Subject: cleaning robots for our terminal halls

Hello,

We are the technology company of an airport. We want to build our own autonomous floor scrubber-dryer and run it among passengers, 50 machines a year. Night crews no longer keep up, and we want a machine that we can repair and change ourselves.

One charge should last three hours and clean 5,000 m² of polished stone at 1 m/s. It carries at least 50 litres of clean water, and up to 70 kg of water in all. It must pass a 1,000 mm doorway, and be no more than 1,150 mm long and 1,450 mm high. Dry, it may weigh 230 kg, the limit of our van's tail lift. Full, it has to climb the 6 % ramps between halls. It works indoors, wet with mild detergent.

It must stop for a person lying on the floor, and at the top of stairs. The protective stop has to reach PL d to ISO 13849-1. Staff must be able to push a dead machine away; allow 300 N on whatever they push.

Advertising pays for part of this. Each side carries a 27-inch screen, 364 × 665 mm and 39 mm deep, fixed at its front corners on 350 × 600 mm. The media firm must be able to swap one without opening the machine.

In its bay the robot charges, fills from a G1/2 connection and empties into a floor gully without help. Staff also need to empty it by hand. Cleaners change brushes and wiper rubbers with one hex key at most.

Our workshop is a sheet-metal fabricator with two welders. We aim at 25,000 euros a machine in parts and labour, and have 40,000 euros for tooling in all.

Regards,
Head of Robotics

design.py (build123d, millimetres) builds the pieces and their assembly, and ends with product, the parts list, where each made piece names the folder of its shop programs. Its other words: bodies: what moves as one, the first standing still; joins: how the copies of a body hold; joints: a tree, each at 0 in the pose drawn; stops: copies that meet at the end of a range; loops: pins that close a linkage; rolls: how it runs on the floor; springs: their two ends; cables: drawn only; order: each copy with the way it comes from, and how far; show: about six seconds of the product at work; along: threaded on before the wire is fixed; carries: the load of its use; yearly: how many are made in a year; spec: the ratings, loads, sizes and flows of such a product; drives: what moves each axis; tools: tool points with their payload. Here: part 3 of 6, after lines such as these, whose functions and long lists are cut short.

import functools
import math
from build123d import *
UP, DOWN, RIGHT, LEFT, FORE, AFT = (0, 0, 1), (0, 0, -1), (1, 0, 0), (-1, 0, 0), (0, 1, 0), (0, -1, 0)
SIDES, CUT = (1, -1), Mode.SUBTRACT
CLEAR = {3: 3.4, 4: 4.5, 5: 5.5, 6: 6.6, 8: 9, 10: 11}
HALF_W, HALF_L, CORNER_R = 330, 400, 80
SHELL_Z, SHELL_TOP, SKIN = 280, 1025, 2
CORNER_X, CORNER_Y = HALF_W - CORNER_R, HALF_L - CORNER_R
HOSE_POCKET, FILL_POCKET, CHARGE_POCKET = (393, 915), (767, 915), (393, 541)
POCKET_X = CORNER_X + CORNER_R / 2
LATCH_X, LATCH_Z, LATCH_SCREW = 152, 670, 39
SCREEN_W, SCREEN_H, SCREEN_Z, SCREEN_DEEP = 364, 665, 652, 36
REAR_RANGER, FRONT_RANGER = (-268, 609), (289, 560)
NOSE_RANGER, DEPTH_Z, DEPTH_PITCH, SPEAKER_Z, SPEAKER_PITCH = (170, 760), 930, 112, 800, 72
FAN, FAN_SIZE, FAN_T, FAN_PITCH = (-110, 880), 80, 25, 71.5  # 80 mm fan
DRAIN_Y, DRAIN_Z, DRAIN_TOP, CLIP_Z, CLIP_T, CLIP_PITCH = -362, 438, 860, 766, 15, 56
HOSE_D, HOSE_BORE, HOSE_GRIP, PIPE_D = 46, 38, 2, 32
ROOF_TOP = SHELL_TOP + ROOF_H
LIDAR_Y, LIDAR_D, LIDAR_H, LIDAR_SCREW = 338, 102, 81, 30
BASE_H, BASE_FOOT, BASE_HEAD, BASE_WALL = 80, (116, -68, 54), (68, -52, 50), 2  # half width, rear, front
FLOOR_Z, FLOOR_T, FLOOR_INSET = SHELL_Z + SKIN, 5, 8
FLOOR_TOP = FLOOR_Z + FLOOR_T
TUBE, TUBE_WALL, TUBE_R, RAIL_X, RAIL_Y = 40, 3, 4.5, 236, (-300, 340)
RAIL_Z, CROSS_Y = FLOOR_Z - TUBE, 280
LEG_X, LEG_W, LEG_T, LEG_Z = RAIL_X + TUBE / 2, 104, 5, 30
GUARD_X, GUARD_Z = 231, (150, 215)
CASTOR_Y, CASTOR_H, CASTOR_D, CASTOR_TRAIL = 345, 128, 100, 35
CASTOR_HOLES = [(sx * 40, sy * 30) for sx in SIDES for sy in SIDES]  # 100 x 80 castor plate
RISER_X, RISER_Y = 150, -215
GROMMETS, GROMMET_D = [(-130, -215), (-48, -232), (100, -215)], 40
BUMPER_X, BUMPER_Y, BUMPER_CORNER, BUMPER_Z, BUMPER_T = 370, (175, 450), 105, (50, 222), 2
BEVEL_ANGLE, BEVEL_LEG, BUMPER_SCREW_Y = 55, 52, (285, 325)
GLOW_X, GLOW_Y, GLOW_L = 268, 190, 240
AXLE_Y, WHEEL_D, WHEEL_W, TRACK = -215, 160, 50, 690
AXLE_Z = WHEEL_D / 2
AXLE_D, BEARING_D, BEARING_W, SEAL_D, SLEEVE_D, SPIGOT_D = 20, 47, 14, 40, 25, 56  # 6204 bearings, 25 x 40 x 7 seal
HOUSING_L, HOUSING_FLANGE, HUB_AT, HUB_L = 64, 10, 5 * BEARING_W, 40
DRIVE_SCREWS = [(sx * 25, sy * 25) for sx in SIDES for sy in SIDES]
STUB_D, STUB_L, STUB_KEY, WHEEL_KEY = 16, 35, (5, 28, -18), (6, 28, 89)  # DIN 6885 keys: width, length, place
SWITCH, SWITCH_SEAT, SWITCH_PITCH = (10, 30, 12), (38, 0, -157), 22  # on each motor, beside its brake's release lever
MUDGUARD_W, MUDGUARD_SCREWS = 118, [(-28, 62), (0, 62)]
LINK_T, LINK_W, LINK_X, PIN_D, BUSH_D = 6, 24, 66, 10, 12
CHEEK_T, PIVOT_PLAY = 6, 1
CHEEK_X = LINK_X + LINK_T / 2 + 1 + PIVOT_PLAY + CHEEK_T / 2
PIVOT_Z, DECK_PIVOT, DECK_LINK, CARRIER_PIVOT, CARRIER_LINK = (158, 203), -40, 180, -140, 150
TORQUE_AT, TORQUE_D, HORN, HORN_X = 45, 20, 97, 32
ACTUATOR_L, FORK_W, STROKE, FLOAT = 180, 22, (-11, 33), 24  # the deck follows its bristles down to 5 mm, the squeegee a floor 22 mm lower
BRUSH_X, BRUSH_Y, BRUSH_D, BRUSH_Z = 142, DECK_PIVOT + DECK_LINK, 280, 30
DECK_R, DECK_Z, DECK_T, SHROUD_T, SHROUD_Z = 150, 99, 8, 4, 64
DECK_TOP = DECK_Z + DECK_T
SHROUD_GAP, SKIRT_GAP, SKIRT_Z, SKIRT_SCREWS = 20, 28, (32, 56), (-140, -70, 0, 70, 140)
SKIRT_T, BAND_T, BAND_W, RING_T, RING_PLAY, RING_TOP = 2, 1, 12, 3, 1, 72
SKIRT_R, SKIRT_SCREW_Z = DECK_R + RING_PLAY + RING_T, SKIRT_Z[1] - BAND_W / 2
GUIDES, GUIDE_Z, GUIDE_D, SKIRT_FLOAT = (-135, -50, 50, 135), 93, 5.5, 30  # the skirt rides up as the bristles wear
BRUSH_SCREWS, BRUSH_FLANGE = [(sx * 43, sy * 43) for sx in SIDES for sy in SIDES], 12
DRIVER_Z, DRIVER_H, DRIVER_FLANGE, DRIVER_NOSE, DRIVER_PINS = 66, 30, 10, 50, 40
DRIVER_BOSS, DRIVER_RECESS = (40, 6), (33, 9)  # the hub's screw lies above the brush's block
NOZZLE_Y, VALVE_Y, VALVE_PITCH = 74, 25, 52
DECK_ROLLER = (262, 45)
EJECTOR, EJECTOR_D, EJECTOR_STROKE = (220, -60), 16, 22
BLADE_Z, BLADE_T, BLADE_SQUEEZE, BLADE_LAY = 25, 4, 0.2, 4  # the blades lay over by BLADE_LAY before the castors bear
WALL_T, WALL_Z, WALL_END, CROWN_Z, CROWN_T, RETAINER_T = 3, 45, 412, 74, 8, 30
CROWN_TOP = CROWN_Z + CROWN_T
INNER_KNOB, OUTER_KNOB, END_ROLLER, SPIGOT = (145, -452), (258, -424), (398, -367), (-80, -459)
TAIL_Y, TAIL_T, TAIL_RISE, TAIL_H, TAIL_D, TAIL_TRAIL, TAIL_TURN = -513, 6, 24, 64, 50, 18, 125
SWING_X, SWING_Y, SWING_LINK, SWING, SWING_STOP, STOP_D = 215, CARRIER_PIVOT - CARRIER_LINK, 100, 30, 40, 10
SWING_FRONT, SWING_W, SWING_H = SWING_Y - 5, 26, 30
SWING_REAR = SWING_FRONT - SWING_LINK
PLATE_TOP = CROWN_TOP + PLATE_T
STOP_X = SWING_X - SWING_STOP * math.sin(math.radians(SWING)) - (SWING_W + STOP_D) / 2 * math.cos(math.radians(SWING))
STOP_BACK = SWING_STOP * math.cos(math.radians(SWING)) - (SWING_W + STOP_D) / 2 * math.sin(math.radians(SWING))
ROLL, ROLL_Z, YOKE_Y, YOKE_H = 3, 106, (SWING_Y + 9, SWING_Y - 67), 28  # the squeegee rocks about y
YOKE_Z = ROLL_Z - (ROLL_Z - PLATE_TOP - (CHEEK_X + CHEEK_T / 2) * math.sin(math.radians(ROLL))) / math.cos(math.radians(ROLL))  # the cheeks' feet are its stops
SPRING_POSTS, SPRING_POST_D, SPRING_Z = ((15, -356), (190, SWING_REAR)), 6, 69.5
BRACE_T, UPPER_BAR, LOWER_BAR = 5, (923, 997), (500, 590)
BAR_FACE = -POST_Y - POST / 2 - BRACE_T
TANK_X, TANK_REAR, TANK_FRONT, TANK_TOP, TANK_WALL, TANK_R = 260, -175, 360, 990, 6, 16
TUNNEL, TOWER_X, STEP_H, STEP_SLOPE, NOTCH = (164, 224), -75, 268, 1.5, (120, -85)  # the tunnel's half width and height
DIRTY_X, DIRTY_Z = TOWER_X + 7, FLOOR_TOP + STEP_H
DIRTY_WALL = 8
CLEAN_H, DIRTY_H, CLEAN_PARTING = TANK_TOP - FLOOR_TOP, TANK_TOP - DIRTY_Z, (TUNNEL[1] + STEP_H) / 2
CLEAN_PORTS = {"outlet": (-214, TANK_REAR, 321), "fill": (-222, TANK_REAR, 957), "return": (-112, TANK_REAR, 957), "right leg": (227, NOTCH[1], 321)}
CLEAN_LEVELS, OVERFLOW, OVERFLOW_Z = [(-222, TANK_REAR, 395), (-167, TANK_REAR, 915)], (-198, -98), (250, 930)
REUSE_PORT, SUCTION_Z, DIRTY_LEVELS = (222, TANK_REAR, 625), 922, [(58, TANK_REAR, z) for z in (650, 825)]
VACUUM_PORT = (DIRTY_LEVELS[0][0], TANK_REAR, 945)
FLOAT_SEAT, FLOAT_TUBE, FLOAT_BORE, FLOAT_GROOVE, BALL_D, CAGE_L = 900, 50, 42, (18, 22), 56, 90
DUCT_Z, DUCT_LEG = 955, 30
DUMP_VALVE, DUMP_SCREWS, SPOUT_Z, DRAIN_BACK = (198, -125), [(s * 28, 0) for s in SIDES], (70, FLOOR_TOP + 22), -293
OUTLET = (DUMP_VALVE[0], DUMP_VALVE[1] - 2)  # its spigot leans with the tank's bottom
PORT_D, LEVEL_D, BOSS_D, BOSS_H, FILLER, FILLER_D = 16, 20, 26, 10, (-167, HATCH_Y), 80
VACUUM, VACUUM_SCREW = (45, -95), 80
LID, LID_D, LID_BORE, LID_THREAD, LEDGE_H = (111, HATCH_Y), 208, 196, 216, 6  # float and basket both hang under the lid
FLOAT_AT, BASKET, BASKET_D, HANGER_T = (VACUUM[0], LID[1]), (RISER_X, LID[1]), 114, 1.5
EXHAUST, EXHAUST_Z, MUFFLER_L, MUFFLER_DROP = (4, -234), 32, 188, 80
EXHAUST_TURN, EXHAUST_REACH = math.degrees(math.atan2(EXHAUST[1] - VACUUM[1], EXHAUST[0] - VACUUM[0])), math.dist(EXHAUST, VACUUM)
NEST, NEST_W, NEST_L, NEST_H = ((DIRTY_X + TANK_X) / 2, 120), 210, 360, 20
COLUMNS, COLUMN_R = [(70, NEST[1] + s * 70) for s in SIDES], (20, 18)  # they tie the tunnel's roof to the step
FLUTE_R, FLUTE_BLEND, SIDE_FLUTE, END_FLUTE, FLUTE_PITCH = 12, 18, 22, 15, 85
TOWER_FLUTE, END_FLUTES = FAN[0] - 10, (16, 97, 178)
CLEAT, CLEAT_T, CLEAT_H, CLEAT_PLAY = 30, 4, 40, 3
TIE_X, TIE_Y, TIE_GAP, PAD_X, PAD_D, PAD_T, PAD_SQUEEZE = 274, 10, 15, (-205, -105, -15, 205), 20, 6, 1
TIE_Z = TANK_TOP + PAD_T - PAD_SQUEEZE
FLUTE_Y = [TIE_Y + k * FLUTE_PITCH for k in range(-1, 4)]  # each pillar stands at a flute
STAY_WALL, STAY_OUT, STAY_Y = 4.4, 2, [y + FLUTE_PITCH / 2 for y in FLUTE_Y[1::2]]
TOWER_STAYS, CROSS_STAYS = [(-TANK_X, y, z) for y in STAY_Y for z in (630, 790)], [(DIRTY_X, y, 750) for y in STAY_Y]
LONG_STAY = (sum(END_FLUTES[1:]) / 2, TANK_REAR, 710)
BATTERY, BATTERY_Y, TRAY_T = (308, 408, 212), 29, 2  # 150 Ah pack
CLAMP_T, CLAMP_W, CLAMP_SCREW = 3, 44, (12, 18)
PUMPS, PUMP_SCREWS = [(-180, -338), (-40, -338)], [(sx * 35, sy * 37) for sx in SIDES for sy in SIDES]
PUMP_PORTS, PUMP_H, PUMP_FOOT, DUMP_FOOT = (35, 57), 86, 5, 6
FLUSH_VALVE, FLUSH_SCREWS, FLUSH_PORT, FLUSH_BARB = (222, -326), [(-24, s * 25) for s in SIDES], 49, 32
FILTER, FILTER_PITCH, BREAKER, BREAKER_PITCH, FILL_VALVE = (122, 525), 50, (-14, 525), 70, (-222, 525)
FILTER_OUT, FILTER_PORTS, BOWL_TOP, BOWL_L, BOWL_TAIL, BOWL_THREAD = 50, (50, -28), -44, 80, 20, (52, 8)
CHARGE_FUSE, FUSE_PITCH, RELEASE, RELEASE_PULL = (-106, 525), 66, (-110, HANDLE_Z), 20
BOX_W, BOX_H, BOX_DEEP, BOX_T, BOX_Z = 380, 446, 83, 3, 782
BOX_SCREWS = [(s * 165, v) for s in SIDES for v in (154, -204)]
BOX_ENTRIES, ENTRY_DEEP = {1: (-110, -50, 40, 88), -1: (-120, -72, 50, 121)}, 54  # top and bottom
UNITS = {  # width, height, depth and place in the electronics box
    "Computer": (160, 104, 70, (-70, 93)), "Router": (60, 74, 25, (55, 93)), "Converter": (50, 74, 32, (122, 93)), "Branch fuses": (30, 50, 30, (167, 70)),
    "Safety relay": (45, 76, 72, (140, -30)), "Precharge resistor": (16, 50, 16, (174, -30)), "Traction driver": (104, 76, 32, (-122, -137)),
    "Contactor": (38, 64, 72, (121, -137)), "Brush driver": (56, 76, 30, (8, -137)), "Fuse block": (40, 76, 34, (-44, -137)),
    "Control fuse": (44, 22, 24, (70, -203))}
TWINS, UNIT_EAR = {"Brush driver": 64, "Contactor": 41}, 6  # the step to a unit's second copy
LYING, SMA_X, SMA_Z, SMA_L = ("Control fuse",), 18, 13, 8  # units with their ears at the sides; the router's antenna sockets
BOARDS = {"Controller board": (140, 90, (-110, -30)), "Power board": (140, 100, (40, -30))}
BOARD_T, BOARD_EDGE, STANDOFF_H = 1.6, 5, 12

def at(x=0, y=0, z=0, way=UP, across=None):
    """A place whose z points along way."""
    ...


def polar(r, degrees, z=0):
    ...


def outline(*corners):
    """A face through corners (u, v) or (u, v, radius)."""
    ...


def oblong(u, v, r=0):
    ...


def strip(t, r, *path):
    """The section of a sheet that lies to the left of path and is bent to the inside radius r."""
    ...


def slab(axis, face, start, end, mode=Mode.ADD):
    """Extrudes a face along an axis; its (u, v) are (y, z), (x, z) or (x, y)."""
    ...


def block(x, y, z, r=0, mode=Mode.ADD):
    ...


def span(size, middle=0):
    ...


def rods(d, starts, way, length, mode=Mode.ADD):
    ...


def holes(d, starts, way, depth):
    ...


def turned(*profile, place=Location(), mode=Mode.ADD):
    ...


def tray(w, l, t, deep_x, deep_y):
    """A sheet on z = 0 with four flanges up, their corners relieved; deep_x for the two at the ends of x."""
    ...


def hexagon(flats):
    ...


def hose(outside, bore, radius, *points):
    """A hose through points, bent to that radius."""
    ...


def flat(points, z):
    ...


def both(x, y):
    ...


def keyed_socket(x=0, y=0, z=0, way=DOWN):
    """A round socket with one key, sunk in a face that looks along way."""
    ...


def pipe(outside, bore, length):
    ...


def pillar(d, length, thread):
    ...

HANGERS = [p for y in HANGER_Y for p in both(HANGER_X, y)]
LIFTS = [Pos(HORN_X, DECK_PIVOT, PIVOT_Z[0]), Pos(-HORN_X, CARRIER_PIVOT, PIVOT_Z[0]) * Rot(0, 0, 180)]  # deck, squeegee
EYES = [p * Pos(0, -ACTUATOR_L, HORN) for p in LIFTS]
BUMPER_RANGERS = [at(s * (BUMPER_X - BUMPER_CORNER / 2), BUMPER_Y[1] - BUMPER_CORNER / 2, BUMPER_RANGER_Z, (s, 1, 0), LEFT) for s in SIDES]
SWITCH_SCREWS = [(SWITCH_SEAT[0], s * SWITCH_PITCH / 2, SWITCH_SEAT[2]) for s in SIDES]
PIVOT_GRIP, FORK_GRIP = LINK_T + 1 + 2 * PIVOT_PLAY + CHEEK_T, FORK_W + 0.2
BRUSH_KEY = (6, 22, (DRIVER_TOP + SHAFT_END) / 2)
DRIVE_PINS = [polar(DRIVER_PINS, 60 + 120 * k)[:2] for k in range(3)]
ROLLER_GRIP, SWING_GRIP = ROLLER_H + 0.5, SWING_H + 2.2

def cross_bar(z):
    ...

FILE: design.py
BAR_SCREWS = [(x + s * pitch / 2, z) for (x, z), pitch in ((FILTER, FILTER_PITCH), (BREAKER, BREAKER_PITCH), (FILL_VALVE, VALVE_PITCH), (CHARGE_FUSE, FUSE_PITCH)) for s in SIDES]


def make_lower_bar():
    with BuildPart() as bar:
        cross_bar(LOWER_BAR)
        holes(5, [(x, 0, z) for x, z in BAR_SCREWS], FORE, BRACE_T)
    return bar.part


# Tanks and plumbing

def on_step(x, y):
    """A place on the sloping step, in the recovery tank's coordinates."""
    return Pos(x, y, (y - TANK_REAR) * math.tan(math.radians(STEP_SLOPE))) * Rot(STEP_SLOPE, 0, 0)


def creases(solid, hollow):
    """The inside (hollow) or the outside edges along which two faces meet at an angle."""
    found = []
    for edge in solid.edges():
        p = edge.position_at(0.5)
        normals = [f.normal_at(p) for f in solid.faces() if any(edge.is_same(e) for e in f.edges())]
        if normals[0].dot(normals[-1]) < 0.9 and solid.is_inside(p + normals[0] - normals[-1]) == hollow:
            found.append(edge)
    return found


def flutes(wall, deep, *places):
    """Upright grooves that stiffen the walls and blend into them; each place is a point on a wall and the way out of it."""
    lean = math.acos(1 - deep / (FLUTE_R + FLUTE_BLEND))
    half, hollow = (FLUTE_R + FLUTE_BLEND) * math.sin(lean), FLUTE_R + wall
    depth, turn = FLUTE_R - deep - hollow * math.cos(lean), hollow * math.sin(lean)
    with BuildSketch(mode=Mode.PRIVATE) as groove:
        with BuildLine():
            RadiusArc((-wall, -half), (depth, -turn), -(FLUTE_BLEND - wall))
            ThreePointArc((depth, -turn), (-deep - wall, 0), (depth, turn))
            RadiusArc((depth, turn), (-wall, half), -(FLUTE_BLEND - wall))
            Polyline((-wall, half), (1, half), (1, -half), (-wall, -half))
        make_face()
    for x, y, way in places:
        extrude(Plane((x, y, 0), x_dir=way) * groove.sketch, CLEAN_H, UP, mode=CUT)


def nest(level, rise, play, mode):
    """A long crown on the step and in the recovery tank's bottom; it stiffens both, and seats the one on the other."""
    foot, straight = NEST_W / 2 + play - rise * math.tan(math.atan(0.5) / 2), NEST_L - NEST_W
    half = [(foot + 6, 0), (foot + 6, 1), (foot, 1, 12 + rise), (foot - 2 * NEST_H, NEST_H + 1, 12 - rise)]
    with BuildPart(mode=Mode.PRIVATE) as crown:
        slab("y", outline(*half, *[(-c[0], *c[1:]) for c in half[::-1]]), *span(straight))
        end = Pos(0, straight / 2) * Solid.revolve(Plane.XZ * outline((0, 0), *half, (0, NEST_H + 1)), 180, Axis.Z)
        add([end, Rot(0, 0, 180) * end])
    add(level * on_step(*NEST) * Pos(0, 0, -rise - 1) * crown.part, mode=mode)


@functools.cache
def clean_form(wall):
    """The clean tank as a solid, wall inside its outer face."""
    step, (mouth, waist) = Pos(0, 0, STEP_H), (2 * (r + wall) for r in COLUMN_R)
    with BuildPart() as form:
        block(span(2 * (TANK_X - wall)), (TANK_REAR + wall, TANK_FRONT - wall), (wall, CLEAN_H - wall))
        add(step * on_step(TOWER_X - wall, -HALF_L) * Solid.make_box(2 * HALF_W, 2 * HALF_L, CLEAN_H, Plane.XY.offset(-wall)), mode=CUT)
        block(span(2 * (TUNNEL[0] + wall)), (TANK_REAR, TANK_FRONT), (0, TUNNEL[1] + wall), mode=CUT)
        block((NOTCH[0] - wall, TANK_X), (TANK_REAR, NOTCH[1] + wall), (0, CLEAN_H), mode=CUT)  # room for the drain
        fillet(creases(form.part, True), TANK_R + wall)
        flutes(wall, SIDE_FLUTE, *[(-TANK_X, y, LEFT) for y in FLUTE_Y], *[(TANK_X, y, RIGHT) for y in FLUTE_Y[1:]])
        flutes(wall, END_FLUTE, (TOWER_FLUTE, TANK_FRONT, FORE))
        nest(step, wall, 0, Mode.ADD)
        for x, y in COLUMNS:
            turned((0, TUNNEL[1]), (mouth, TUNNEL[1]), (waist, CLEAN_PARTING), (mouth, STEP_H + 2 * NEST_H), (0, STEP_H + 2 * NEST_H), place=Pos(x, y), mode=CUT)
        fillet(creases(form.part, False), TANK_R - wall)
    return form.part


@functools.cache
def recovery_form(wall):
    """The recovery tank as a solid, wall inside its outer face."""
    with BuildPart() as form:
        block((DIRTY_X + wall, TANK_X - wall), (TANK_REAR + wall, TANK_FRONT - wall), (0, DIRTY_H - wall))
        split(bisect_by=Plane(on_step(0, 0)).offset(wall))
        flutes(wall, SIDE_FLUTE, *[(x, y, way) for x, way in ((DIRTY_X, LEFT), (TANK_X, RIGHT)) for y in FLUTE_Y])
        flutes(wall, END_FLUTE, *[(x, TANK_FRONT, FORE) for x in END_FLUTES], *[(x, TANK_REAR, AFT) for x in END_FLUTES[:2]])
        fillet(creases(form.part, False), TANK_R - wall)
        nest(Pos(), -wall, 2, CUT)
    return form.part


def ports(d, places, foot, way=FORE, depth=DIRTY_WALL + 1):
    holes(d, [(x, y, z - foot) for x, y, z in places], way, depth)


def make_clean_tank():
    with BuildPart() as tank:
        add(clean_form(0))
        add(clean_form(TANK_WALL), mode=CUT)
        ports(PORT_D, CLEAN_PORTS.values(), FLOOR_TOP)
        ports(BOSS_D, CLEAN_LEVELS, FLOOR_TOP)
        ports(PIPE_D, TOWER_STAYS, FLOOR_TOP, RIGHT, TOWER_X + TANK_X)
        holes(PIPE_D, [(*OVERFLOW, 0)], UP, TANK_WALL + 1)
        holes(FILLER_D, [(*FILLER, CLEAN_H)], DOWN, TANK_WALL + 1)
    return tank.part


def make_recovery_tank():
    with BuildPart() as tank:
        add(recovery_form(0))
        add(recovery_form(DIRTY_WALL), mode=CUT)
        ports(PORT_D, [REUSE_PORT], DIRTY_Z)
        ports(BOSS_D, DIRTY_LEVELS + [VACUUM_PORT], DIRTY_Z)
        ports(HOSE_BORE, [(RISER_X, TANK_REAR, SUCTION_Z)], DIRTY_Z)
        ports(PIPE_D, CROSS_STAYS, DIRTY_Z, RIGHT, TANK_X - DIRTY_X)
        ports(PIPE_D, [LONG_STAY], DIRTY_Z, FORE, TANK_FRONT - TANK_REAR)
        add(on_step(*OUTLET) * Solid.make_cylinder(HOSE_BORE / 2, DIRTY_WALL + 1), mode=CUT)
        holes(FLOAT_TUBE + 2, [(*VACUUM, DIRTY_H)], DOWN, DIRTY_WALL + 1)
        holes(LID_D, [(*LID, DIRTY_H)], DOWN, DIRTY_WALL + 1)
    return tank.part


def stay(across):
    """It stands out at both ends for the weld."""
    return pipe(PIPE_D, PIPE_D - 2 * STAY_WALL, across + 2 * STAY_OUT)


def make_tower_stay():
    return stay(TOWER_X + TANK_X)


def make_cross_stay():
    return stay(TANK_X - DIRTY_X)


def make_long_stay():
    return stay(TANK_FRONT - TANK_REAR)


def make_tank_cleat():
    """An upright angle round a corner of the clean tank, which lies toward +x and +y."""
    with BuildPart() as cleat:
        block((0, CLEAT), (0, CLEAT), (0, CLEAT_H))
        block((CLEAT_T, CLEAT), (CLEAT_T, CLEAT), (0, CLEAT_H), mode=CUT)
    return cleat.part


def make_overflow_pipe():
    return pipe(PIPE_D, PIPE_D - 4, OVERFLOW_Z[1] - OVERFLOW_Z[0])


def make_tank_barb():
    with BuildPart() as barb:
        turned((8, -TANK_WALL), (PORT_D, -TANK_WALL), (PORT_D, 0), (34, 0), (34, 3), (12, 4), (12, 28, 1), (8, 28))
    return barb.part

def make_tank_elbow():
    """Its flange lies on y = 0; the spigot points down, and the long leg ends at the debris basket."""
    with BuildPart() as elbow:
        hose(HOSE_BORE, 32, 25, (0, BASKET[1] - BASKET_D / 2 - 2 - TANK_REAR, 0), (0, RISER_Y - TANK_REAR, 0), (0, RISER_Y - TANK_REAR, -65))
        turned((34, 0), (54, 0), (54, 3), (34, 3), place=at(way=AFT))
    return elbow.part


def make_tank_spigot():
    with BuildPart() as spigot:
        turned((32, TANK_WALL), (HOSE_BORE, TANK_WALL), (HOSE_BORE, 0), (54, 0), (54, -3), (HOSE_BORE, -3), (HOSE_BORE, -86, 1), (32, -86))
    return spigot.part


TEE_ARM, TEE_CLAMP = 56, 44


def make_drain_tee():
    """Joins the tank's spigot to the dump valve under it; its branch points aft."""
    with BuildPart() as tee:
        for d, mode in ((HOSE_D, Mode.ADD), (HOSE_BORE, CUT)):
            rods(d, [(0, 0, -TEE_ARM)], UP, 2 * TEE_ARM, mode)
            rods(d, [(0, 0, 0)], AFT, TEE_ARM, mode)
    return tee.part


def make_drain_arm():
    """From the tee aft and to the right, behind the post."""
    back = DRAIN_BACK - DUMP_VALVE[1]
    with BuildPart() as arm:
        hose(HOSE_BORE, 34, 30, (0, 26 - TEE_ARM, 0), (0, back, 0), (POCKET_X - 36 - DUMP_VALVE[0], back, 0))
    return arm.part


def make_wall_elbow():
    """Its socket takes the drain arm; its barbed tail passes the back of the pocket and stretches the drain hose."""
    reach, barb = DRAIN_BACK + CORNER_Y + 16, HOSE_BORE + HOSE_GRIP
    with BuildPart() as elbow:
        hose(HOSE_BORE, 34, 22, (-36, 0, 0), (0, 0, 0), (0, -reach, 0))
        turned((36, reach - 21), (barb, reach - 21), (barb, reach - 4), (HOSE_BORE, reach), (36, reach), place=at(way=AFT))
        turned((34, 32), (HOSE_D - 2, 32, 1), (HOSE_D - 2, 58), (HOSE_BORE, 58, 0.5), (HOSE_BORE, 36), (34, 36), place=at(way=LEFT))
    return elbow.part


def make_tank_boss():
    with BuildPart() as boss:
        turned((LEVEL_D, -TANK_WALL), (BOSS_D, -TANK_WALL), (BOSS_D, 0), (40, 0), (40, 3), (30, 4), (30, BOSS_H), (LEVEL_D, BOSS_H))
    return boss.part


def make_level_switch():
    with BuildPart() as switch:
        turned((0, 14), (18, 14, 1), (18, 3), (30, 3), (30, 0), (LEVEL_D, 0), (LEVEL_D, -16), (17, -18), (17, -65, 2), (0, -65))  # M20 x 1.5
    return switch.part


def make_vacuum_switch():
    """It trips at 0.12 bar, when the float has shut or the hose is blocked; the controller then stops blower, water and drive."""
    with BuildPart() as switch:
        turned((4, -16), (LEVEL_D, -16, 1), (LEVEL_D, 0), (30, 0), (30, 30, 2), (0, 30), (0, 4), (4, 4))  # M20 x 1.5
        keyed_socket(0, 15, 20, FORE)
    return switch.part


def make_vent_cap():
    with BuildPart() as cap:
        turned((4, 14), (FILLER_D + 12, 14, 3), (FILLER_D + 12, 0), (FILLER_D + 0.4, 0), (FILLER_D + 0.4, -12, 1), (FILLER_D - 8, -12), (FILLER_D - 8, 10), (4, 10))
    return cap.part


def make_lid_ring():
    """The basket's hanger lies on its ledge, and is clocked by the rib."""
    bore, brim = LID_D - 4, LID_THREAD + 20
    with BuildPart() as collar:
        turned((LID_BORE, -DIRTY_WALL), (LID_D, -DIRTY_WALL), (LID_D, 0), (brim, 0), (brim, 4), (LID_THREAD, 4), (LID_THREAD, 24, 1), (bore, 24), (bore, LEDGE_H), (LID_BORE, LEDGE_H))
        block(span(8), (LID_BORE / 2, LID_D / 2), (LEDGE_H, 2 * LEDGE_H))
    return collar.part


def make_basket_hanger():
    """It lifts out by its window and leaves the whole neck free."""
    x = BASKET[0] - LID[0]
    with BuildPart() as hanger:
        with BuildSketch():
            Circle(LID_D / 2 - 2.5)
            with Locations((x, 0)):
                Circle(BASKET_D / 2 + 1, mode=CUT)
            with Locations((-60, 0)):
                Circle(28, mode=CUT)
            with Locations((x, BASKET_D / 2), (0, LID_D / 2 - 2.5)):
                Rectangle(9, 8, mode=CUT)
        extrude(amount=HANGER_T)
    return hanger.part


def make_debris_basket():
    """The suction inlet ends in its side, and its wall is shut toward the float. The 2 mm mesh in its windows is not drawn"""
    low, inlet = -130, SUCTION_Z - TANK_TOP - LEDGE_H - HANGER_T
    with BuildPart() as basket:
        turned((0, low), (BASKET_D, low, 2), (BASKET_D, 0), (BASKET_D + 8, 0), (BASKET_D + 8, 3), (BASKET_D - 4, 3), (BASKET_D - 4, low + 2), (0, low + 2))
        block(span(8), (BASKET_D / 2 - 1, BASKET_D / 2 + 3), (-5, 0))
        block(span(BASKET_D), span(8), (0, 3))  # handle
        holes(HOSE_BORE + 2, [(0, 0, inlet)], AFT, BASKET_D)
        add([Solid.make_box(BASKET_D, 36, 100, Plane((0, -18, low + 8))).rotate(Axis.Z, a) for a in range(-30, 115, 48)], mode=CUT)
    return basket.part


def make_tank_lid():
    with BuildPart() as lid:
        turned((0, 24), (LID_THREAD, 24), (LID_THREAD, 8, 1), (LID_THREAD + 8, 8), (LID_THREAD + 8, 29, 2), (0, 29))
        block(span(LID_BORE), span(10), (29, 47), 4)
        block(span(10), span(LID_BORE), (29, 47), 4)
    return lid.part


VACUUM_SCREWS, SEAT_T, GASKET_T, GASKET_GAP = [polar(VACUUM_SCREW, 60 + 120 * k)[:2] for k in range(3)], 14, 5, 3.7
INSERT_D, INSERT_L = 6, 10


def make_vacuum_seat():
    with BuildPart() as seat:
        slab("z", outline(*[(*polar(VACUUM_SCREW + 20, 60 + 120 * k)[:2], 10) for k in range(3)]), 0, SEAT_T)
        holes(FLOAT_TUBE, [(0, 0, 0)], UP, SEAT_T)
        holes(INSERT_D, flat(VACUUM_SCREWS, 0), UP, SEAT_T)
    return seat.part


def make_vacuum_gasket():
    return pipe(FLOAT_TUBE + 36, FLOAT_TUBE + 4, GASKET_T)  # closed-cell foam, which about 250 N press down to the feet


def make_vacuum_motor():
    """Bypass blower; its feet set the gasket's squeeze."""
    with BuildPart() as motor:
        turned((40, GASKET_GAP), (145, GASKET_GAP, 3), (145, 58, 6), (98, 58), (98, 100), (84, 104), (84, 116, 3), (0, 116), (0, 46), (40, 46))
        for x, y in VACUUM_SCREWS:
            rods(16, [(x, y, 0)], UP, 6)
            rods(16, [(x * 0.9, y * 0.9, GASKET_GAP)], UP, 6 - GASKET_GAP)
        rods(HOSE_BORE, [(60, 0, EXHAUST_Z)], RIGHT, 48)
        holes(32, [(0, 0, EXHAUST_Z)], RIGHT, 108)
        holes(CLEAR[5], flat(VACUUM_SCREWS, 0), UP, 6)
    return motor.part


def make_muffler():
    with BuildPart() as muffler:
        turned((32, 0), (HOSE_BORE, 0, 1), (HOSE_BORE, -30), (70, -38), (70, 38 - MUFFLER_L), (HOSE_BORE, 30 - MUFFLER_L), (HOSE_BORE, -MUFFLER_L, 1), (32, -MUFFLER_L))
    return muffler.part


def make_exhaust_elbow():
    with BuildPart() as elbow:
        hose(HOSE_D, HOSE_BORE, 35, (80, 0, 0), (EXHAUST_REACH, 0, 0), (EXHAUST_REACH, 0, -MUFFLER_DROP - 28))
    return elbow.part


MUFFLER_Z, EXHAUST_FOOT = TANK_TOP + SEAT_T + EXHAUST_Z - MUFFLER_DROP, FLOOR_Z - 8


def make_exhaust_hose():
    return pipe(HOSE_D, HOSE_BORE, MUFFLER_Z - MUFFLER_L + 28 - EXHAUST_FOOT)


DUCT_RISE = TANK_TOP + SEAT_T - DUCT_Z


def make_duct_elbow():
    with BuildPart() as elbow:
        hose(FLOAT_TUBE, FLOAT_BORE, DUCT_LEG - 2, (0, DUCT_LEG, 0), (0, 0, 0), (0, 0, DUCT_RISE))
    return elbow.part


def make_duct_pipe():
    """Between two elbows, it brings the blower's intake forward under the lid."""
    return pipe(FLOAT_TUBE, FLOAT_BORE, FLOAT_AT[1] - VACUUM[1] - DUCT_LEG - DUCT_RISE)


def make_float_tube():
    top, (low, high) = DUCT_Z - DUCT_LEG - FLOAT_SEAT, FLOAT_GROOVE
    with BuildPart() as tube:
        turned((FLOAT_BORE, 0), (FLOAT_TUBE, 0, 1), (FLOAT_TUBE, low), (FLOAT_TUBE - 2, low), (FLOAT_TUBE - 2, high), (FLOAT_TUBE, high), (FLOAT_TUBE, top), (FLOAT_BORE, top))
    return tube.part


def make_float_cage():
    """Its slit collar snaps into the groove of the float tube, whose end at z = 0 the ball closes; it is pulled off through the open lid to be rinsed."""
    d, bore, (low, high) = BALL_D + 10, FLOAT_TUBE + 0.3, FLOAT_GROOVE
    with BuildPart() as cage:
        turned((bore, high + 2), (bore + 4, high + 2), (bore + 4, 6), (d, 2), (d, -CAGE_L, 2), (30, -CAGE_L), (30, 2 - CAGE_L), (d - 4, 2 - CAGE_L), (d - 4, 0),
               (bore, 0), (bore, low), (FLOAT_TUBE - 1.2, low + 0.8), (FLOAT_TUBE - 1.2, high - 2), (bore, high))
        for a in (0, 90):
            add(Solid.make_box(80, 32, CAGE_L - 12, Plane((-40, -16, 10 - CAGE_L))).rotate(Axis.Z, a), mode=CUT)
        for a in (0, 45, 90, 135):
            add(Solid.make_box(80, 2, high, Plane((-40, -1, 6))).rotate(Axis.Z, a), mode=CUT)
    return cage.part


def make_float_ball():
    with BuildPart() as ball:
        Sphere(BALL_D / 2)
    return ball.part


def make_tie_bar():
    with BuildPart() as bar:
        block(span(2 * TIE_X + 20), span(30), (0, 15))
        block(span(2 * TIE_X + 20), span(24), (3, 15), mode=CUT)
        holes(CLEAR[6], flat(both(TIE_X, 0), 0), UP, 3)
    return bar.part


def make_tank_pillar():
    """It ends short of the tie bar, so that the nut on its stud draws the bar down on tanks of any height."""
    return pillar(14, TIE_Z - TIE_GAP - FLOOR_TOP, 6)


HOSE_LAP, RISER_FOOT = 35, FLOOR_Z - 16


def make_suction_riser():
    """The fixed length of the suction hose; the same hose goes on among the cables."""
    return pipe(HOSE_D, HOSE_BORE, SUCTION_Z - HOSE_LAP - RISER_FOOT)


def make_hose_clamp():
    with BuildPart() as clamp:
        turned((HOSE_D - 0.4, -5), (HOSE_D + 1.2, -5), (HOSE_D + 1.2, 5), (HOSE_D - 0.4, 5))
        block((HOSE_D / 2, HOSE_D / 2 + 9), span(20), span(10), 2)
    return clamp.part


def make_strainer_valve():
    """Pushes on the tank's barb along -z; the bowl, and the inlet from the tank's other leg, point toward -y."""
    with BuildPart() as valve:
        turned((0, 0), (24, 0), (24, 76), (12, 76), (12, 90), (0, 90))
        rods(26, [(0, 0, 61)], AFT, 36)
        rods(12, [(0, 0, 27)], AFT, 26)
        rods(10, [(0, 0, 40)], FORE, 20)
        block(span(10), (20, 24), (32, 70), 1)
        holes(12, [(0, 0, 0)], UP, 20)
        holes(8, [(0, 0, 0)], UP, 90)
        holes(8, [(0, 0, 27)], AFT, 26)
    return valve.part


def make_pump():
    with BuildPart() as pump:
        block(span(90), span(90), (0, PUMP_FOOT), 6)
        block(span(50), span(30), (4, 14))
        rods(52, [(-70, 0, 38)], RIGHT, 95)
        slab("x", oblong(span(60), (8, 68), 12), 25, 66)
        rods(12, [(x, 0, PUMP_H) for x in PUMP_PORTS], DOWN, 26)
        holes(8, [(x, 0, PUMP_H) for x in PUMP_PORTS], DOWN, 48)
        holes(8, [(PUMP_PORTS[0], 0, 42)], RIGHT, PUMP_PORTS[1] - PUMP_PORTS[0])
        holes(CLEAR[5], flat(PUMP_SCREWS, 0), UP, PUMP_FOOT)
    return pump.part


FILTER_AXIS = at(0, BOWL_TOP, FILTER_OUT, FORE)


def make_water_filter():
    """Its bracket lies on z = 0, with y up; the mesh element hangs from its head."""
    (x, y), (thread_d, thread_l) = FILTER_PORTS, BOWL_THREAD
    with BuildPart() as unit:
        block(span(FILTER_PITCH + 18), span(24), (0, 3), 4)
        block(span(30), (-26, 0), (3, 22))
        turned((0, 30), (70, 30, 4), (70, 0), (thread_d, 0), (thread_d, thread_l), (30, thread_l), (30, 12 - BOWL_L, 2), (0, 12 - BOWL_L), place=FILTER_AXIS)
        rods(12, [(-x, y, FILTER_OUT)], RIGHT, 2 * x)
        holes(8, [(-x, y, FILTER_OUT)], RIGHT, 2 * x)
        holes(CLEAR[5], flat(both(FILTER_PITCH / 2, 0), 0), UP, 3)
    return unit.part


def make_filter_bowl():
    """Unscrewed by hand through the door, it is off the element after 76 mm, and has 94 mm of room to drop."""
    d, length = BOWL_THREAD
    with BuildPart() as bowl:
        turned((d - 6, length), (d, length), (d, 0), (d + 4, 0), (d + 4, -BOWL_L, 6), (12, -BOWL_L), (12, -BOWL_L - BOWL_TAIL, 1), (8, -BOWL_L - BOWL_TAIL),
               (8, 3 - BOWL_L), (d - 6, 3 - BOWL_L, 4), place=FILTER_AXIS)
    return bowl.part


def make_dump_valve():
    """Upright, drawn open. The spout pushes in from below; the filter's flush comes in at the barb, under the ball."""
    with BuildPart() as valve:
        block(span(72), span(44), (0, DUMP_FOOT), 6)
        turned((0, 0), (44, 0), (44, 88, 2), (HOSE_BORE, 88), (HOSE_BORE, 120, 1), (0, 120))
        block(span(46), (-74, -18), (46, 86), 5)
        rods(12, [(0, 0, FLUSH_BARB)], AFT, 40)
        holes(8, [(0, 0, FLUSH_BARB)], AFT, 40)
        turned((0, 0), (PIPE_D + 1, 0), (PIPE_D, 0.5), (PIPE_D, SPOUT_Z[1] - FLOOR_TOP), (25, SPOUT_Z[1] - FLOOR_TOP), (25, 120), (0, 120), mode=CUT)
        holes(CLEAR[5], flat(DUMP_SCREWS, 0), UP, DUMP_FOOT)
    return valve.part


def make_dump_spout():
    """Ends over the dock's gully, between the wheel motor and the deck and clear of all linkage."""
    return pipe(PIPE_D, PIPE_D - 4, SPOUT_Z[1] - SPOUT_Z[0])


def make_flush_valve():
    with BuildPart() as valve:
        block((-32, 20), span(64), (0, PUMP_FOOT), 6)
        turned((0, 4), (36, 4), (36, 66, 2), (0, 66))
        block((14, 58), span(42), (14, 52), 5)
        for d, mode in ((12, Mode.ADD), (8, CUT)):
            for way in (LEFT, FORE):
                rods(d, [(0, 0, FLUSH_PORT)], way, 32, mode)
        holes(CLEAR[5], flat(FLUSH_SCREWS, 0), UP, PUMP_FOOT)
    return valve.part


# Supply and electronics

BATTERY_PORTS = {"plus": (60, 172), "minus": (-70, 172), "charge plus": (44, 120), "charge minus": (44, 90), "data": (-35, 130)}


def make_battery():
    w, l, h = BATTERY
    with BuildPart() as battery:
        block(span(w), span(l), (0, h))
        chamfer(battery.edges(), 4)
        rods(20, [(x, -l / 2, z) for x, z in BATTERY_PORTS.values()], AFT, 14)
        for s in SIDES:  # handles
            block(span(110, s * 85), (l / 2 - 6, l / 2 + 38), span(14, h / 2), 6)
            block(span(90, s * 85), (l / 2, l / 2 + 28), span(14, h / 2), mode=CUT)
    return battery.part


def make_battery_tray():
    x = BATTERY[0] / 2 + 1 + TRAY_T
    with BuildPart() as pan:
        slab("y", strip(TRAY_T, TRAY_T, (-x, 30), (-x, 0), (x, 0), (x, 30)), *span(BATTERY[1]))
        holes(120, [(0, s * 100, 0) for s in SIDES], UP, TRAY_T)
    return pan.part


def make_battery_clamp():
    """Hooks over an end of the battery, which lies toward -y; its slots let it be pushed up tight."""
    top, (x, y) = TRAY_T + BATTERY[2] + 0.5, CLAMP_SCREW
    with BuildPart() as clamp:
        slab("x", strip(CLAMP_T, CLAMP_T, (-20, top), (0, top), (0, 0), (y + 10, 0)), *span(CLAMP_W))
        for s in SIDES:
            block(span(CLEAR[5], s * x), span(9, y), (0, CLAMP_T), CLEAR[5] / 2, CUT)
    return clamp.part


def make_breaker():
    with BuildPart() as breaker:
        block(span(BREAKER_PITCH + 14), span(44), (0, 3), 4)
        block(span(54), span(44), (3, 36), 4)
        block((-6, 22), span(8), (36, 44), 2)
        holes(CLEAR[5], flat(both(BREAKER_PITCH / 2, 0), 0), UP, 3)
    return breaker.part


def make_charge_fuse():
    with BuildPart() as holder:
        block(span(FUSE_PITCH + 14), span(30), (0, 3), 4)
        block(span(52), span(30), (3, 28), 4)
        holes(CLEAR[5], flat(both(FUSE_PITCH / 2, 0), 0), UP, 3)
    return holder.part


def make_release_body():
    """Its flange lies on the rear panel, with the key lock below; both cables leave the barrel sideways, behind the electronics."""
    with BuildPart() as body:
        turned((0, -14), (16, -14, 1), (16, -8), (18, -8), (18, 0), (30, 0), (30, 5, 1), (24, 5), (24, 20, 1), (0, 20))
        rods(12, [(0, 0, 12)], AFT, 24)
        holes(8.1, [(0, 0, -6)], UP, 26)
    return body.part


def make_release_handle():
    """Squeezed toward the push handle, it holds both wheel brakes open by their cables; let go, it springs back and they close."""
    with BuildPart() as handle:
        rods(8, [(0, 0, -6)], UP, 54)
        block(span(90), span(16), (42, 54), 5)
    return handle.part


def unit_places(name):
    x, y = UNITS[name][3]
    return [(x, y), (x + TWINS[name], y)] if name in TWINS else [(x, y)]


def ears(name):
    w, h = UNITS[name][:2]
    return both(w / 2 + UNIT_EAR, 0) if name in LYING else [(0, s * (h / 2 + UNIT_EAR)) for s in SIDES]


def board_holes(name):
    w, h, _ = BOARDS[name]
    return [(sx * (w / 2 - BOARD_EDGE), sy * (h / 2 - BOARD_EDGE)) for sx in SIDES for sy in SIDES]


UNIT_SCREWS = [(x + u, y + v) for name in UNITS for x, y in unit_places(name) for u, v in ears(name)]
STANDOFFS = [(BOARDS[name][2][0] + x, BOARDS[name][2][1] + y) for name in BOARDS for x, y in board_holes(name)]


def make_electronics_box():
    with BuildPart() as box:
        tray(BOX_W, BOX_H, BOX_T, BOX_DEEP, BOX_DEEP)
        holes(CLEAR[5], flat(BOX_SCREWS, 0), UP, BOX_T)
        holes(5.4, flat(UNIT_SCREWS, 0), UP, BOX_T)
        holes(4.2, flat(STANDOFFS, 0), UP, BOX_T)
        for s in SIDES:
            holes(GROMMET_D, [(x, s * BOX_H / 2, ENTRY_DEEP) for x in BOX_ENTRIES[s]], (0, -s, 0), BOX_T)
    return box.part


def make_box_lid():
    with BuildPart() as lid:
        block(span(BOX_W), span(BOX_H), (0, 2), 6)
        holes(CLEAR[5], flat(BOX_SCREWS, 0), UP, 2)
        with BuildSketch():
            with GridLocations(100, 330, 3, 2), GridLocations(0, 12, 1, 4):
                SlotOverall(80, 5)
        extrude(amount=2, mode=CUT)
    return lid.part


def make_box_spacer():
    length = BOX_DEEP - BOX_T
    with BuildPart() as spacer:
        slab("z", hexagon(10), 0, length)
        rods(5, [(0, 0, 0)], DOWN, 8)
        holes(5, [(0, 0, length)], DOWN, 12)
    return spacer.part


def grommet(wall):
    with BuildPart() as rubber:
        turned((GROMMET_D - 6, -2, 1), (GROMMET_D + 6, -2, 1), (GROMMET_D + 6, 0), (GROMMET_D, 0), (GROMMET_D, wall), (GROMMET_D + 6, wall), (GROMMET_D + 6, wall + 2, 1), (GROMMET_D - 6, wall + 2, 1))
    return rubber.part


def make_floor_grommet():
    return grommet(FLOOR_T)


def make_box_grommet():
    return grommet(BOX_T)


def unit(name, fins=0):
    """A cased unit with two ears and a plain socket strip on its face."""
    w, h, deep, _ = UNITS[name]
    with BuildPart() as case:
        block(*[span(size + 4 * UNIT_EAR * bool(ear)) for size, ear in zip((w, h), ears(name)[0])], (0, 3), 3)
        block(span(w), span(h), (3, deep), 2)
        for k in range(fins):
            block(span(4, (k - (fins - 1) / 2) * 9), (-h / 2 + 22, h / 2), (deep - 6, deep), mode=CUT)
        block(span(w - 12), (-h / 2 + 4, -h / 2 + 16), (deep - 5, deep), mode=CUT)
        holes(CLEAR[4], flat(ears(name), 0), UP, 3)
    return case.part


def make_computer():
    """The sockets for its screens, cameras and lidars face up, with 75 mm of room for their plugs."""
    top = UNITS["Computer"][1] / 2
    with BuildPart() as case:
        add(unit("Computer", 16))
        for x in range(-60, 61, 20):
            for z in (38, 55):
                slab("y", outline((x - 7, z + 3), (x - 7, z), (x - 5, z - 3), (x + 5, z - 3), (x + 7, z), (x + 7, z + 3)), top - 3, top, CUT)
    return case.part


def make_branch_fuses():
    return unit("Branch fuses")


def make_precharge_resistor():
    return unit("Precharge resistor")


def make_control_fuse():
    return unit("Control fuse")


def make_router():
    with BuildPart() as case:
        add(unit("Router"))
        rods(6.35, flat(both(SMA_X, UNITS["Router"][1] / 2), SMA_Z), FORE, SMA_L)  # SMA sockets
    return case.part


def make_converter():
    return unit("Converter", 4)


def make_safety_relay():
    return unit("Safety relay")


def make_traction_driver():
    return unit("Traction driver", 12)


def make_brush_driver():
    return unit("Brush driver", 5)


def make_fuse_block():
    return unit("Fuse block")


def make_contactor():
    return unit("Contactor")


def board(name):
    w, h, _ = BOARDS[name]
    with BuildPart() as laminate:
        block(span(w), span(h), (0, BOARD_T))
        holes(3.2, flat(board_holes(name), 0), UP, BOARD_T)
    return laminate.part


def make_controller_board():
    return board("Controller board")


def make_power_board():
    return board("Power board")


# Standard parts

BUTTON_HEADS = {3: (5.7, 1.65, 2), 4: (7.6, 2.2, 2.5), 5: (9.5, 2.75, 3), 6: (10.5, 3.3, 4), 8: (14, 4.4, 5), 10: (17.5, 5.5, 6)}  # ISO 7380: head, height, key
CAP_HEADS = {5: (8.5, 5, 4), 6: (10, 6, 5), 8: (13, 8, 6)}  # ISO 4762


@functools.cache
def make_screw(d, length, cap=False):
    head, high, key_size = (CAP_HEADS if cap else BUTTON_HEADS)[d]
    crown = [(head, high, 0.1 * d)] if cap else [(head, 0.15 * high), (0.9 * head, 0.4 * high), (0.5 * head, high)]
    with BuildPart() as screw:
        turned((0, -length), (d, -length, 0.1 * d), (d, 0), (head, 0), *crown, (0, high))
        slab("z", hexagon(key_size), 0.45 * high, high, CUT)
    return screw.part


@functools.cache
def make_nut(d, flats, high):
    with BuildPart() as nut:
        slab("z", hexagon(flats), 0, high)
        holes(d, [(0, 0, 0)], UP, high)
    return nut.part


def make_lock_nut(d, flats, hexagon_h, high):
    with BuildPart() as nut:
        add(make_nut(d, flats, hexagon_h))
        turned((d, hexagon_h), (0.95 * flats, hexagon_h), (0.8 * flats, high), (d, high))
    return nut.part


def make_clinch_nut():
    with BuildPart() as nut:
        turned((4, -0.9), (5.4, -0.9), (5.4, 0), (7.9, 0), (7.9, 2), (4, 2))
    return nut.part


def make_washer(bore, outside, t):
    return pipe(outside, bore, t)


def make_disc(d, z, edge):
    """A magnet, a rubber pad or a threaded rod, from z[0] to z[1]."""
    with BuildPart() as disc:
        turned((0, z[0]), (d, z[0], edge), (d, z[1], edge), (0, z[1]))
    return disc.part


def make_insert():
    with BuildPart() as insert:
        turned((5, -INSERT_L), (INSERT_D, -INSERT_L), (INSERT_D, 0), (5, 0))
    return insert.part


def make_dowel(d, length):
    with BuildPart() as dowel:
        turned((0, 0), (d, 0, 0.1 * d), (d, length, 0.1 * d), (0, length))
    return dowel.part


def make_e_clip():
    with BuildPart() as clip:
        turned((8, 0), (16, 0), (16, 1), (8, 1))
        slab("z", outline((0, -3.5), (3, -3.5), (8, -5), (8, 5), (3, 3.5), (0, 3.5)), 0, 1, CUT)
    return clip.part


# Places

def sides(x, y, z, turn=False):
    """Right and left; the left one turned half round about z if turn."""
    return [Pos(x, y, z), Pos(-x, y, z) * Rot(0, 0, 180 * turn)]


def on(places, *offsets):
    return [p * (o if isinstance(o, Location) else Pos(*o)) for p in places for o in offsets]


def screws(points, z, way=UP):
    return [at(x, y, z, way) for x, y in points]


def outward(x, y, z):
    """Right and left, facing out, with y up."""
    return [at(s * x, y, z, (s, 0, 0), (0, s, 0)) for s in SIDES]


AXLES = [at(s * LEG_X, AXLE_Y, AXLE_Z, (s, 0, 0), FORE) for s in SIDES]
CASTOR = Pos(0, CASTOR_Y, CASTOR_H)
ROOF, BOX, LATCH = Pos(0, 0, SHELL_TOP), at(0, BAR_FACE, BOX_Z, AFT), at(LATCH_X, -HALF_L, LATCH_Z, AFT)
LIDAR = Pos(0, LIDAR_Y, ROOF_TOP + BASE_H)
GRIP = at(RELEASE[0], -HALF_L, RELEASE[1], AFT)
PIVOTS = [(s, y, z) for y in (DECK_PIVOT, BRUSH_Y, CARRIER_PIVOT, SWING_Y) for z in PIVOT_Z for s in SIDES]
ROLL_LUGS = [at(0, y - s * (CHEEK_X - LINK_X), ROLL_Z, (0, s, 0)) for y, s in zip(YOKE_Y, SIDES)]
PINS = [at(s * (CHEEK_X + CHEEK_T / 2), y, z, (s, 0, 0)) if y in (DECK_PIVOT, CARRIER_PIVOT) else at(s * (LINK_X - LINK_T / 2), y, z, (-s, 0, 0)) for s, y, z in PIVOTS]
PINS += on(ROLL_LUGS, at(0, 0, -LINK_T / 2, DOWN))
BRUSHES, DISCS = sides(BRUSH_X, BRUSH_Y, DRIVER_Z), sides(BRUSH_X, BRUSH_Y, 0, True)
ROLLERS = sides(*END_ROLLER, CROWN_TOP) + sides(DECK_ROLLER[0], BRUSH_Y + DECK_ROLLER[1], DECK_TOP)
SWING_PIVOTS = sides(SWING_X, SWING_FRONT, PLATE_TOP) + sides(SWING_X, SWING_REAR, PLATE_TOP)
SPRING_ENDS = [[Vector(s * x, y, SPRING_Z) for x, y in SPRING_POSTS] for s in SIDES]
EJECTORS = sides(EJECTOR[0], BRUSH_Y + EJECTOR[1], DECK_TOP)
TAILS = on(sides(OUTER_KNOB[0], TAIL_Y, BLADE_Z + BLADE_LAY + TAIL_H), Rot(0, 0, TAIL_TURN))
RANGERS = [p for y, z in (REAR_RANGER, FRONT_RANGER) for p in outward(HALF_W, y, z)] + [at(s * NOSE_RANGER[0], HALF_L, NOSE_RANGER[1], FORE, LEFT) for s in SIDES] + BUMPER_RANGERS
SCREENS = outward(HALF_W - SCREEN_DEEP - 3, 0, SCREEN_Z)
BLOWER, MUFFLER = Pos(*VACUUM, TANK_TOP + SEAT_T) * Rot(0, 0, EXHAUST_TURN), Pos(*EXHAUST, MUFFLER_Z)
LEVELS = [at(*p, AFT) for p in CLEAN_LEVELS + DIRTY_LEVELS]
VENT = at(FAN[0], HALF_L - SKIN - FAN_T, FAN[1], FORE)
ELBOW, TEE = Pos(RISER_X, TANK_REAR, SUCTION_Z), Pos(*DUMP_VALVE, DRAIN_Z)
POCKETS = [(Pos(s * CORNER_X, -CORNER_Y), turn, heights) for s, turn, heights in ((1, -90, HOSE_POCKET), (-1, 180, FILL_POCKET), (-1, 180, CHARGE_POCKET))]
POCKET_BACK = -CORNER_Y + SKIN
TAIL_TOP = CROWN_TOP + TAIL_RISE + TAIL_T

AT = {
    # chassis
    "Floor plate": [Pos(0, 0, FLOOR_Z)],
    "Rail": sides(RAIL_X, 0, RAIL_Z + TUBE / 2),
    "Cross tube": [Pos(0, s * CROSS_Y, RAIL_Z + TUBE / 2) for s in SIDES],
    "Tube plug": [at(s * RAIL_X, y, RAIL_Z + TUBE / 2, way) for y, way in zip(RAIL_Y, (AFT, FORE)) for s in SIDES],
    "Wheel leg": sides(LEG_X, AXLE_Y, AXLE_Z, True),
    "Tower plate": sides(CHEEK_X, 0, 0),
    "Actuator lug": EYES,
    "Castor bracket": [CASTOR],
    "Bumper mount": on(sides(RAIL_X, sum(BUMPER_SCREW_Y) / 2, BUMPER_Z[1]), Rot(0, 0, 90)),
    "Battery tray": [Pos(0, BATTERY_Y, FLOOR_TOP)],
    "Tank cleat": [Pos(x, y, FLOOR_TOP) * Rot(0, 0, 180 + 90 * k) * Pos(-CLEAT_PLAY - CLEAT_T, -CLEAT_PLAY - CLEAT_T)
                   for k, (x, y) in enumerate(((TANK_X, TANK_FRONT), (-TANK_X, TANK_FRONT), (-TANK_X, TANK_REAR)))],
    "Motor guard": sides(GUARD_X, AXLE_Y - LEG_W / 2 - 1, 0, True),
    "Guard screw": [at(s * GUARD_X, AXLE_Y - LEG_W / 2 - 2, z, AFT) for s in SIDES for z in GUARD_Z],
    "Floor grommet": screws(GROMMETS, FLOOR_Z),
    "Cable hanger": screws(HANGERS, FLOOR_Z),
    "Floor lamp": sides(GLOW_X, GLOW_Y, FLOOR_Z),
    "Castor plate": [CASTOR],
    "Castor fork": [CASTOR],
    "Castor wheel": [at(0, CASTOR_Y - CASTOR_TRAIL, CASTOR_D / 2, RIGHT)],
    "Castor screw": on([CASTOR], *screws(CASTOR_HOLES, -4, DOWN)),
    # traction
    "Wheel motor": AXLES,
    "Wheel motor output": AXLES,
    "Brake switch": on(AXLES, SWITCH_SEAT),
    "Switch screw": on(AXLES, *[at(x + SWITCH[0], y, z, RIGHT) for x, y, z in SWITCH_SCREWS]),
    "Axle housing": AXLES,
    "Axle": AXLES,
    "Bearing inner": on(AXLES, (0, 0, BEARING_W), (0, 0, 3 * BEARING_W)),
    "Bearing outer": on(AXLES, (0, 0, BEARING_W), (0, 0, 3 * BEARING_W)),
    "Outer spacer": on(AXLES, (0, 0, 0), (0, 0, 2 * BEARING_W)),
    "Inner spacer": on(AXLES, (0, 0, 2 * BEARING_W), (0, 0, 4 * BEARING_W)),
    "Shaft seal": on(AXLES, (0, 0, HOUSING_L - 7)),

    "Stub key": on(AXLES, (STUB_D / 2, 0, STUB_KEY[2])),
    "Wheel key": on(AXLES, (AXLE_D / 2, 0, WHEEL_KEY[2])),
    "Housing screw": on(AXLES, *flat(DRIVE_SCREWS, HOUSING_FLANGE)),
    "Wheel": AXLES,
    "Hub washer": on(AXLES, (0, 0, HUB_AT + HUB_L)) + on(BRUSHES, at(0, 0, DRIVER_RECESS[1], DOWN)),
    "Hub screw": on(AXLES, (0, 0, HUB_AT + HUB_L + 4)) + on(BRUSHES, at(0, 0, DRIVER_RECESS[1] - 4, DOWN)),
    "Mudguard": sides(LEG_X + 2 + MUDGUARD_W / 2, AXLE_Y, AXLE_Z),
    "Mudguard cheek": sides(LEG_X + 1, AXLE_Y, AXLE_Z),
    "Mudguard screw": [at(s * (LEG_X + 2), AXLE_Y + y, AXLE_Z + z, (s, 0, 0)) for s in SIDES for y, z in MUDGUARD_SCREWS],
    # lifts
    "Deck link": [p for z in PIVOT_Z for p in outward(LINK_X, DECK_PIVOT + DECK_LINK / 2, z)],
    "Carrier link": outward(LINK_X, CARRIER_PIVOT - CARRIER_LINK / 2, PIVOT_Z[0]),
    "Pitch link": outward(LINK_X, CARRIER_PIVOT - CARRIER_LINK / 2, PIVOT_Z[1]),
    "Torque tube": on(LIFTS, at(-HORN_X, TORQUE_AT, 0, RIGHT)),
    "Horn": LIFTS,
    "Bush": [at(s * (LINK_X + LINK_T / 2), y, z, (s, 0, 0)) for s, y, z in PIVOTS] + on(ROLL_LUGS, (0, 0, LINK_T / 2)),
    "Pivot pin": on(PINS, (0, 0, PIVOT_PLAY / 2)),
    "Pivot clip": [at(*(p * Pos(0, 0, PIVOT_PLAY / 2 - PIVOT_GRIP)).position, -Plane(p).z_dir, DOWN) for p in PINS],
    "Actuator": EYES,
    "Actuator rod": EYES,
    "Actuator pin": on(EYES, *[at(-FORK_W / 2, y, 0, LEFT) for y in (0, ACTUATOR_L)]),
    "Actuator clip": on(EYES, *[at(FORK_GRIP - FORK_W / 2, y, 0, RIGHT, UP) for y in (0, ACTUATOR_L)]),
    # brush deck
    "Deck plate": [Pos(0, BRUSH_Y, DECK_Z)],
    "Deck cheek": sides(CHEEK_X, BRUSH_Y, DECK_TOP),
    "Shroud": on(DISCS, (0, 0, SHROUD_Z)),
    "Skirt ring": DISCS,
    "Guide screw": on(DISCS, *[at(*polar(DECK_R, a, GUIDE_Z), polar(1, a)) for a in GUIDES]),
    "Splash skirt": on(DISCS, (0, 0, SKIRT_Z[0])),
    "Skirt band": on(DISCS, (0, 0, SKIRT_SCREW_Z)),
    "Skirt screw": on(DISCS, *[at(*polar(SKIRT_R + SKIRT_T + BAND_T, a, SKIRT_SCREW_Z), polar(1, a)) for a in SKIRT_SCREWS]),
    "Brush motor": sides(BRUSH_X, BRUSH_Y, DECK_TOP),
    "Brush motor shaft": BRUSHES,
    "Brush motor screw": on(sides(BRUSH_X, BRUSH_Y, DECK_TOP), *flat(BRUSH_SCREWS, BRUSH_FLANGE)),
    "Brush key": on(BRUSHES, (AXLE_D / 2, 0, BRUSH_KEY[2])),
    "Brush hub": BRUSHES,
    "Drive pin": on(BRUSHES, *screws(DRIVE_PINS, DRIVER_H, DOWN)),
    "Brush": BRUSHES,
    "Nozzle": sides(BRUSH_X, BRUSH_Y + NOZZLE_Y, DECK_TOP),
    "Ejector body": EJECTORS,
    "Ejector pin": EJECTORS,
    "Solenoid valve": [Pos(0, BRUSH_Y + VALVE_Y, DECK_TOP), at(FILL_VALVE[0], BAR_FACE, FILL_VALVE[1], AFT)],
    "Valve screw": screws(both(VALVE_PITCH / 2, BRUSH_Y + VALVE_Y), DECK_TOP + 3),
    "End roller": ROLLERS[:2],
    "Deck roller": ROLLERS[2:],
    "Roller sleeve": ROLLERS,
    "Roller screw": on(ROLLERS, (0, 0, ROLLER_GRIP + 3)),
    # squeegee
    "Carrier cheek": sides(CHEEK_X, SWING_Y, YOKE_Z),
    "Roll yoke": [Pos(0, y, YOKE_Z) for y in YOKE_Y],
    "Roll lug": [Pos(0, p.position.Y, PLATE_TOP) for p in ROLL_LUGS],
    "Carrier bar": [Pos(0, SWING_FRONT, CROWN_TOP)],
    "Swing stop": sides(STOP_X, SWING_FRONT - STOP_BACK, CROWN_TOP),
    "Swing link": on(sides(SWING_X, SWING_FRONT - SWING_LINK / 2, PLATE_TOP + 1), Rot(0, 0, 90)),
    "Swing bush": on(SWING_PIVOTS, at(0, 0, 1, DOWN), (0, 0, 1 + SWING_H)),
    "Spring post": [p for x, y in SPRING_POSTS for p in sides(x, y, CROWN_TOP)],
    "Centring spring": [at(*a, b - a, UP) * Pos(0, 0, SPRING_POST_D / 2) for a, b in SPRING_ENDS],
    "Swing sleeve": SWING_PIVOTS,
    "Swing screw": on(SWING_PIVOTS, (0, 0, SWING_GRIP + 3)),
    "Squeegee mount": [Pos(0, SWING_REAR, CROWN_TOP)],
    "Squeegee crown": [Pos(0, 0, CROWN_Z)],
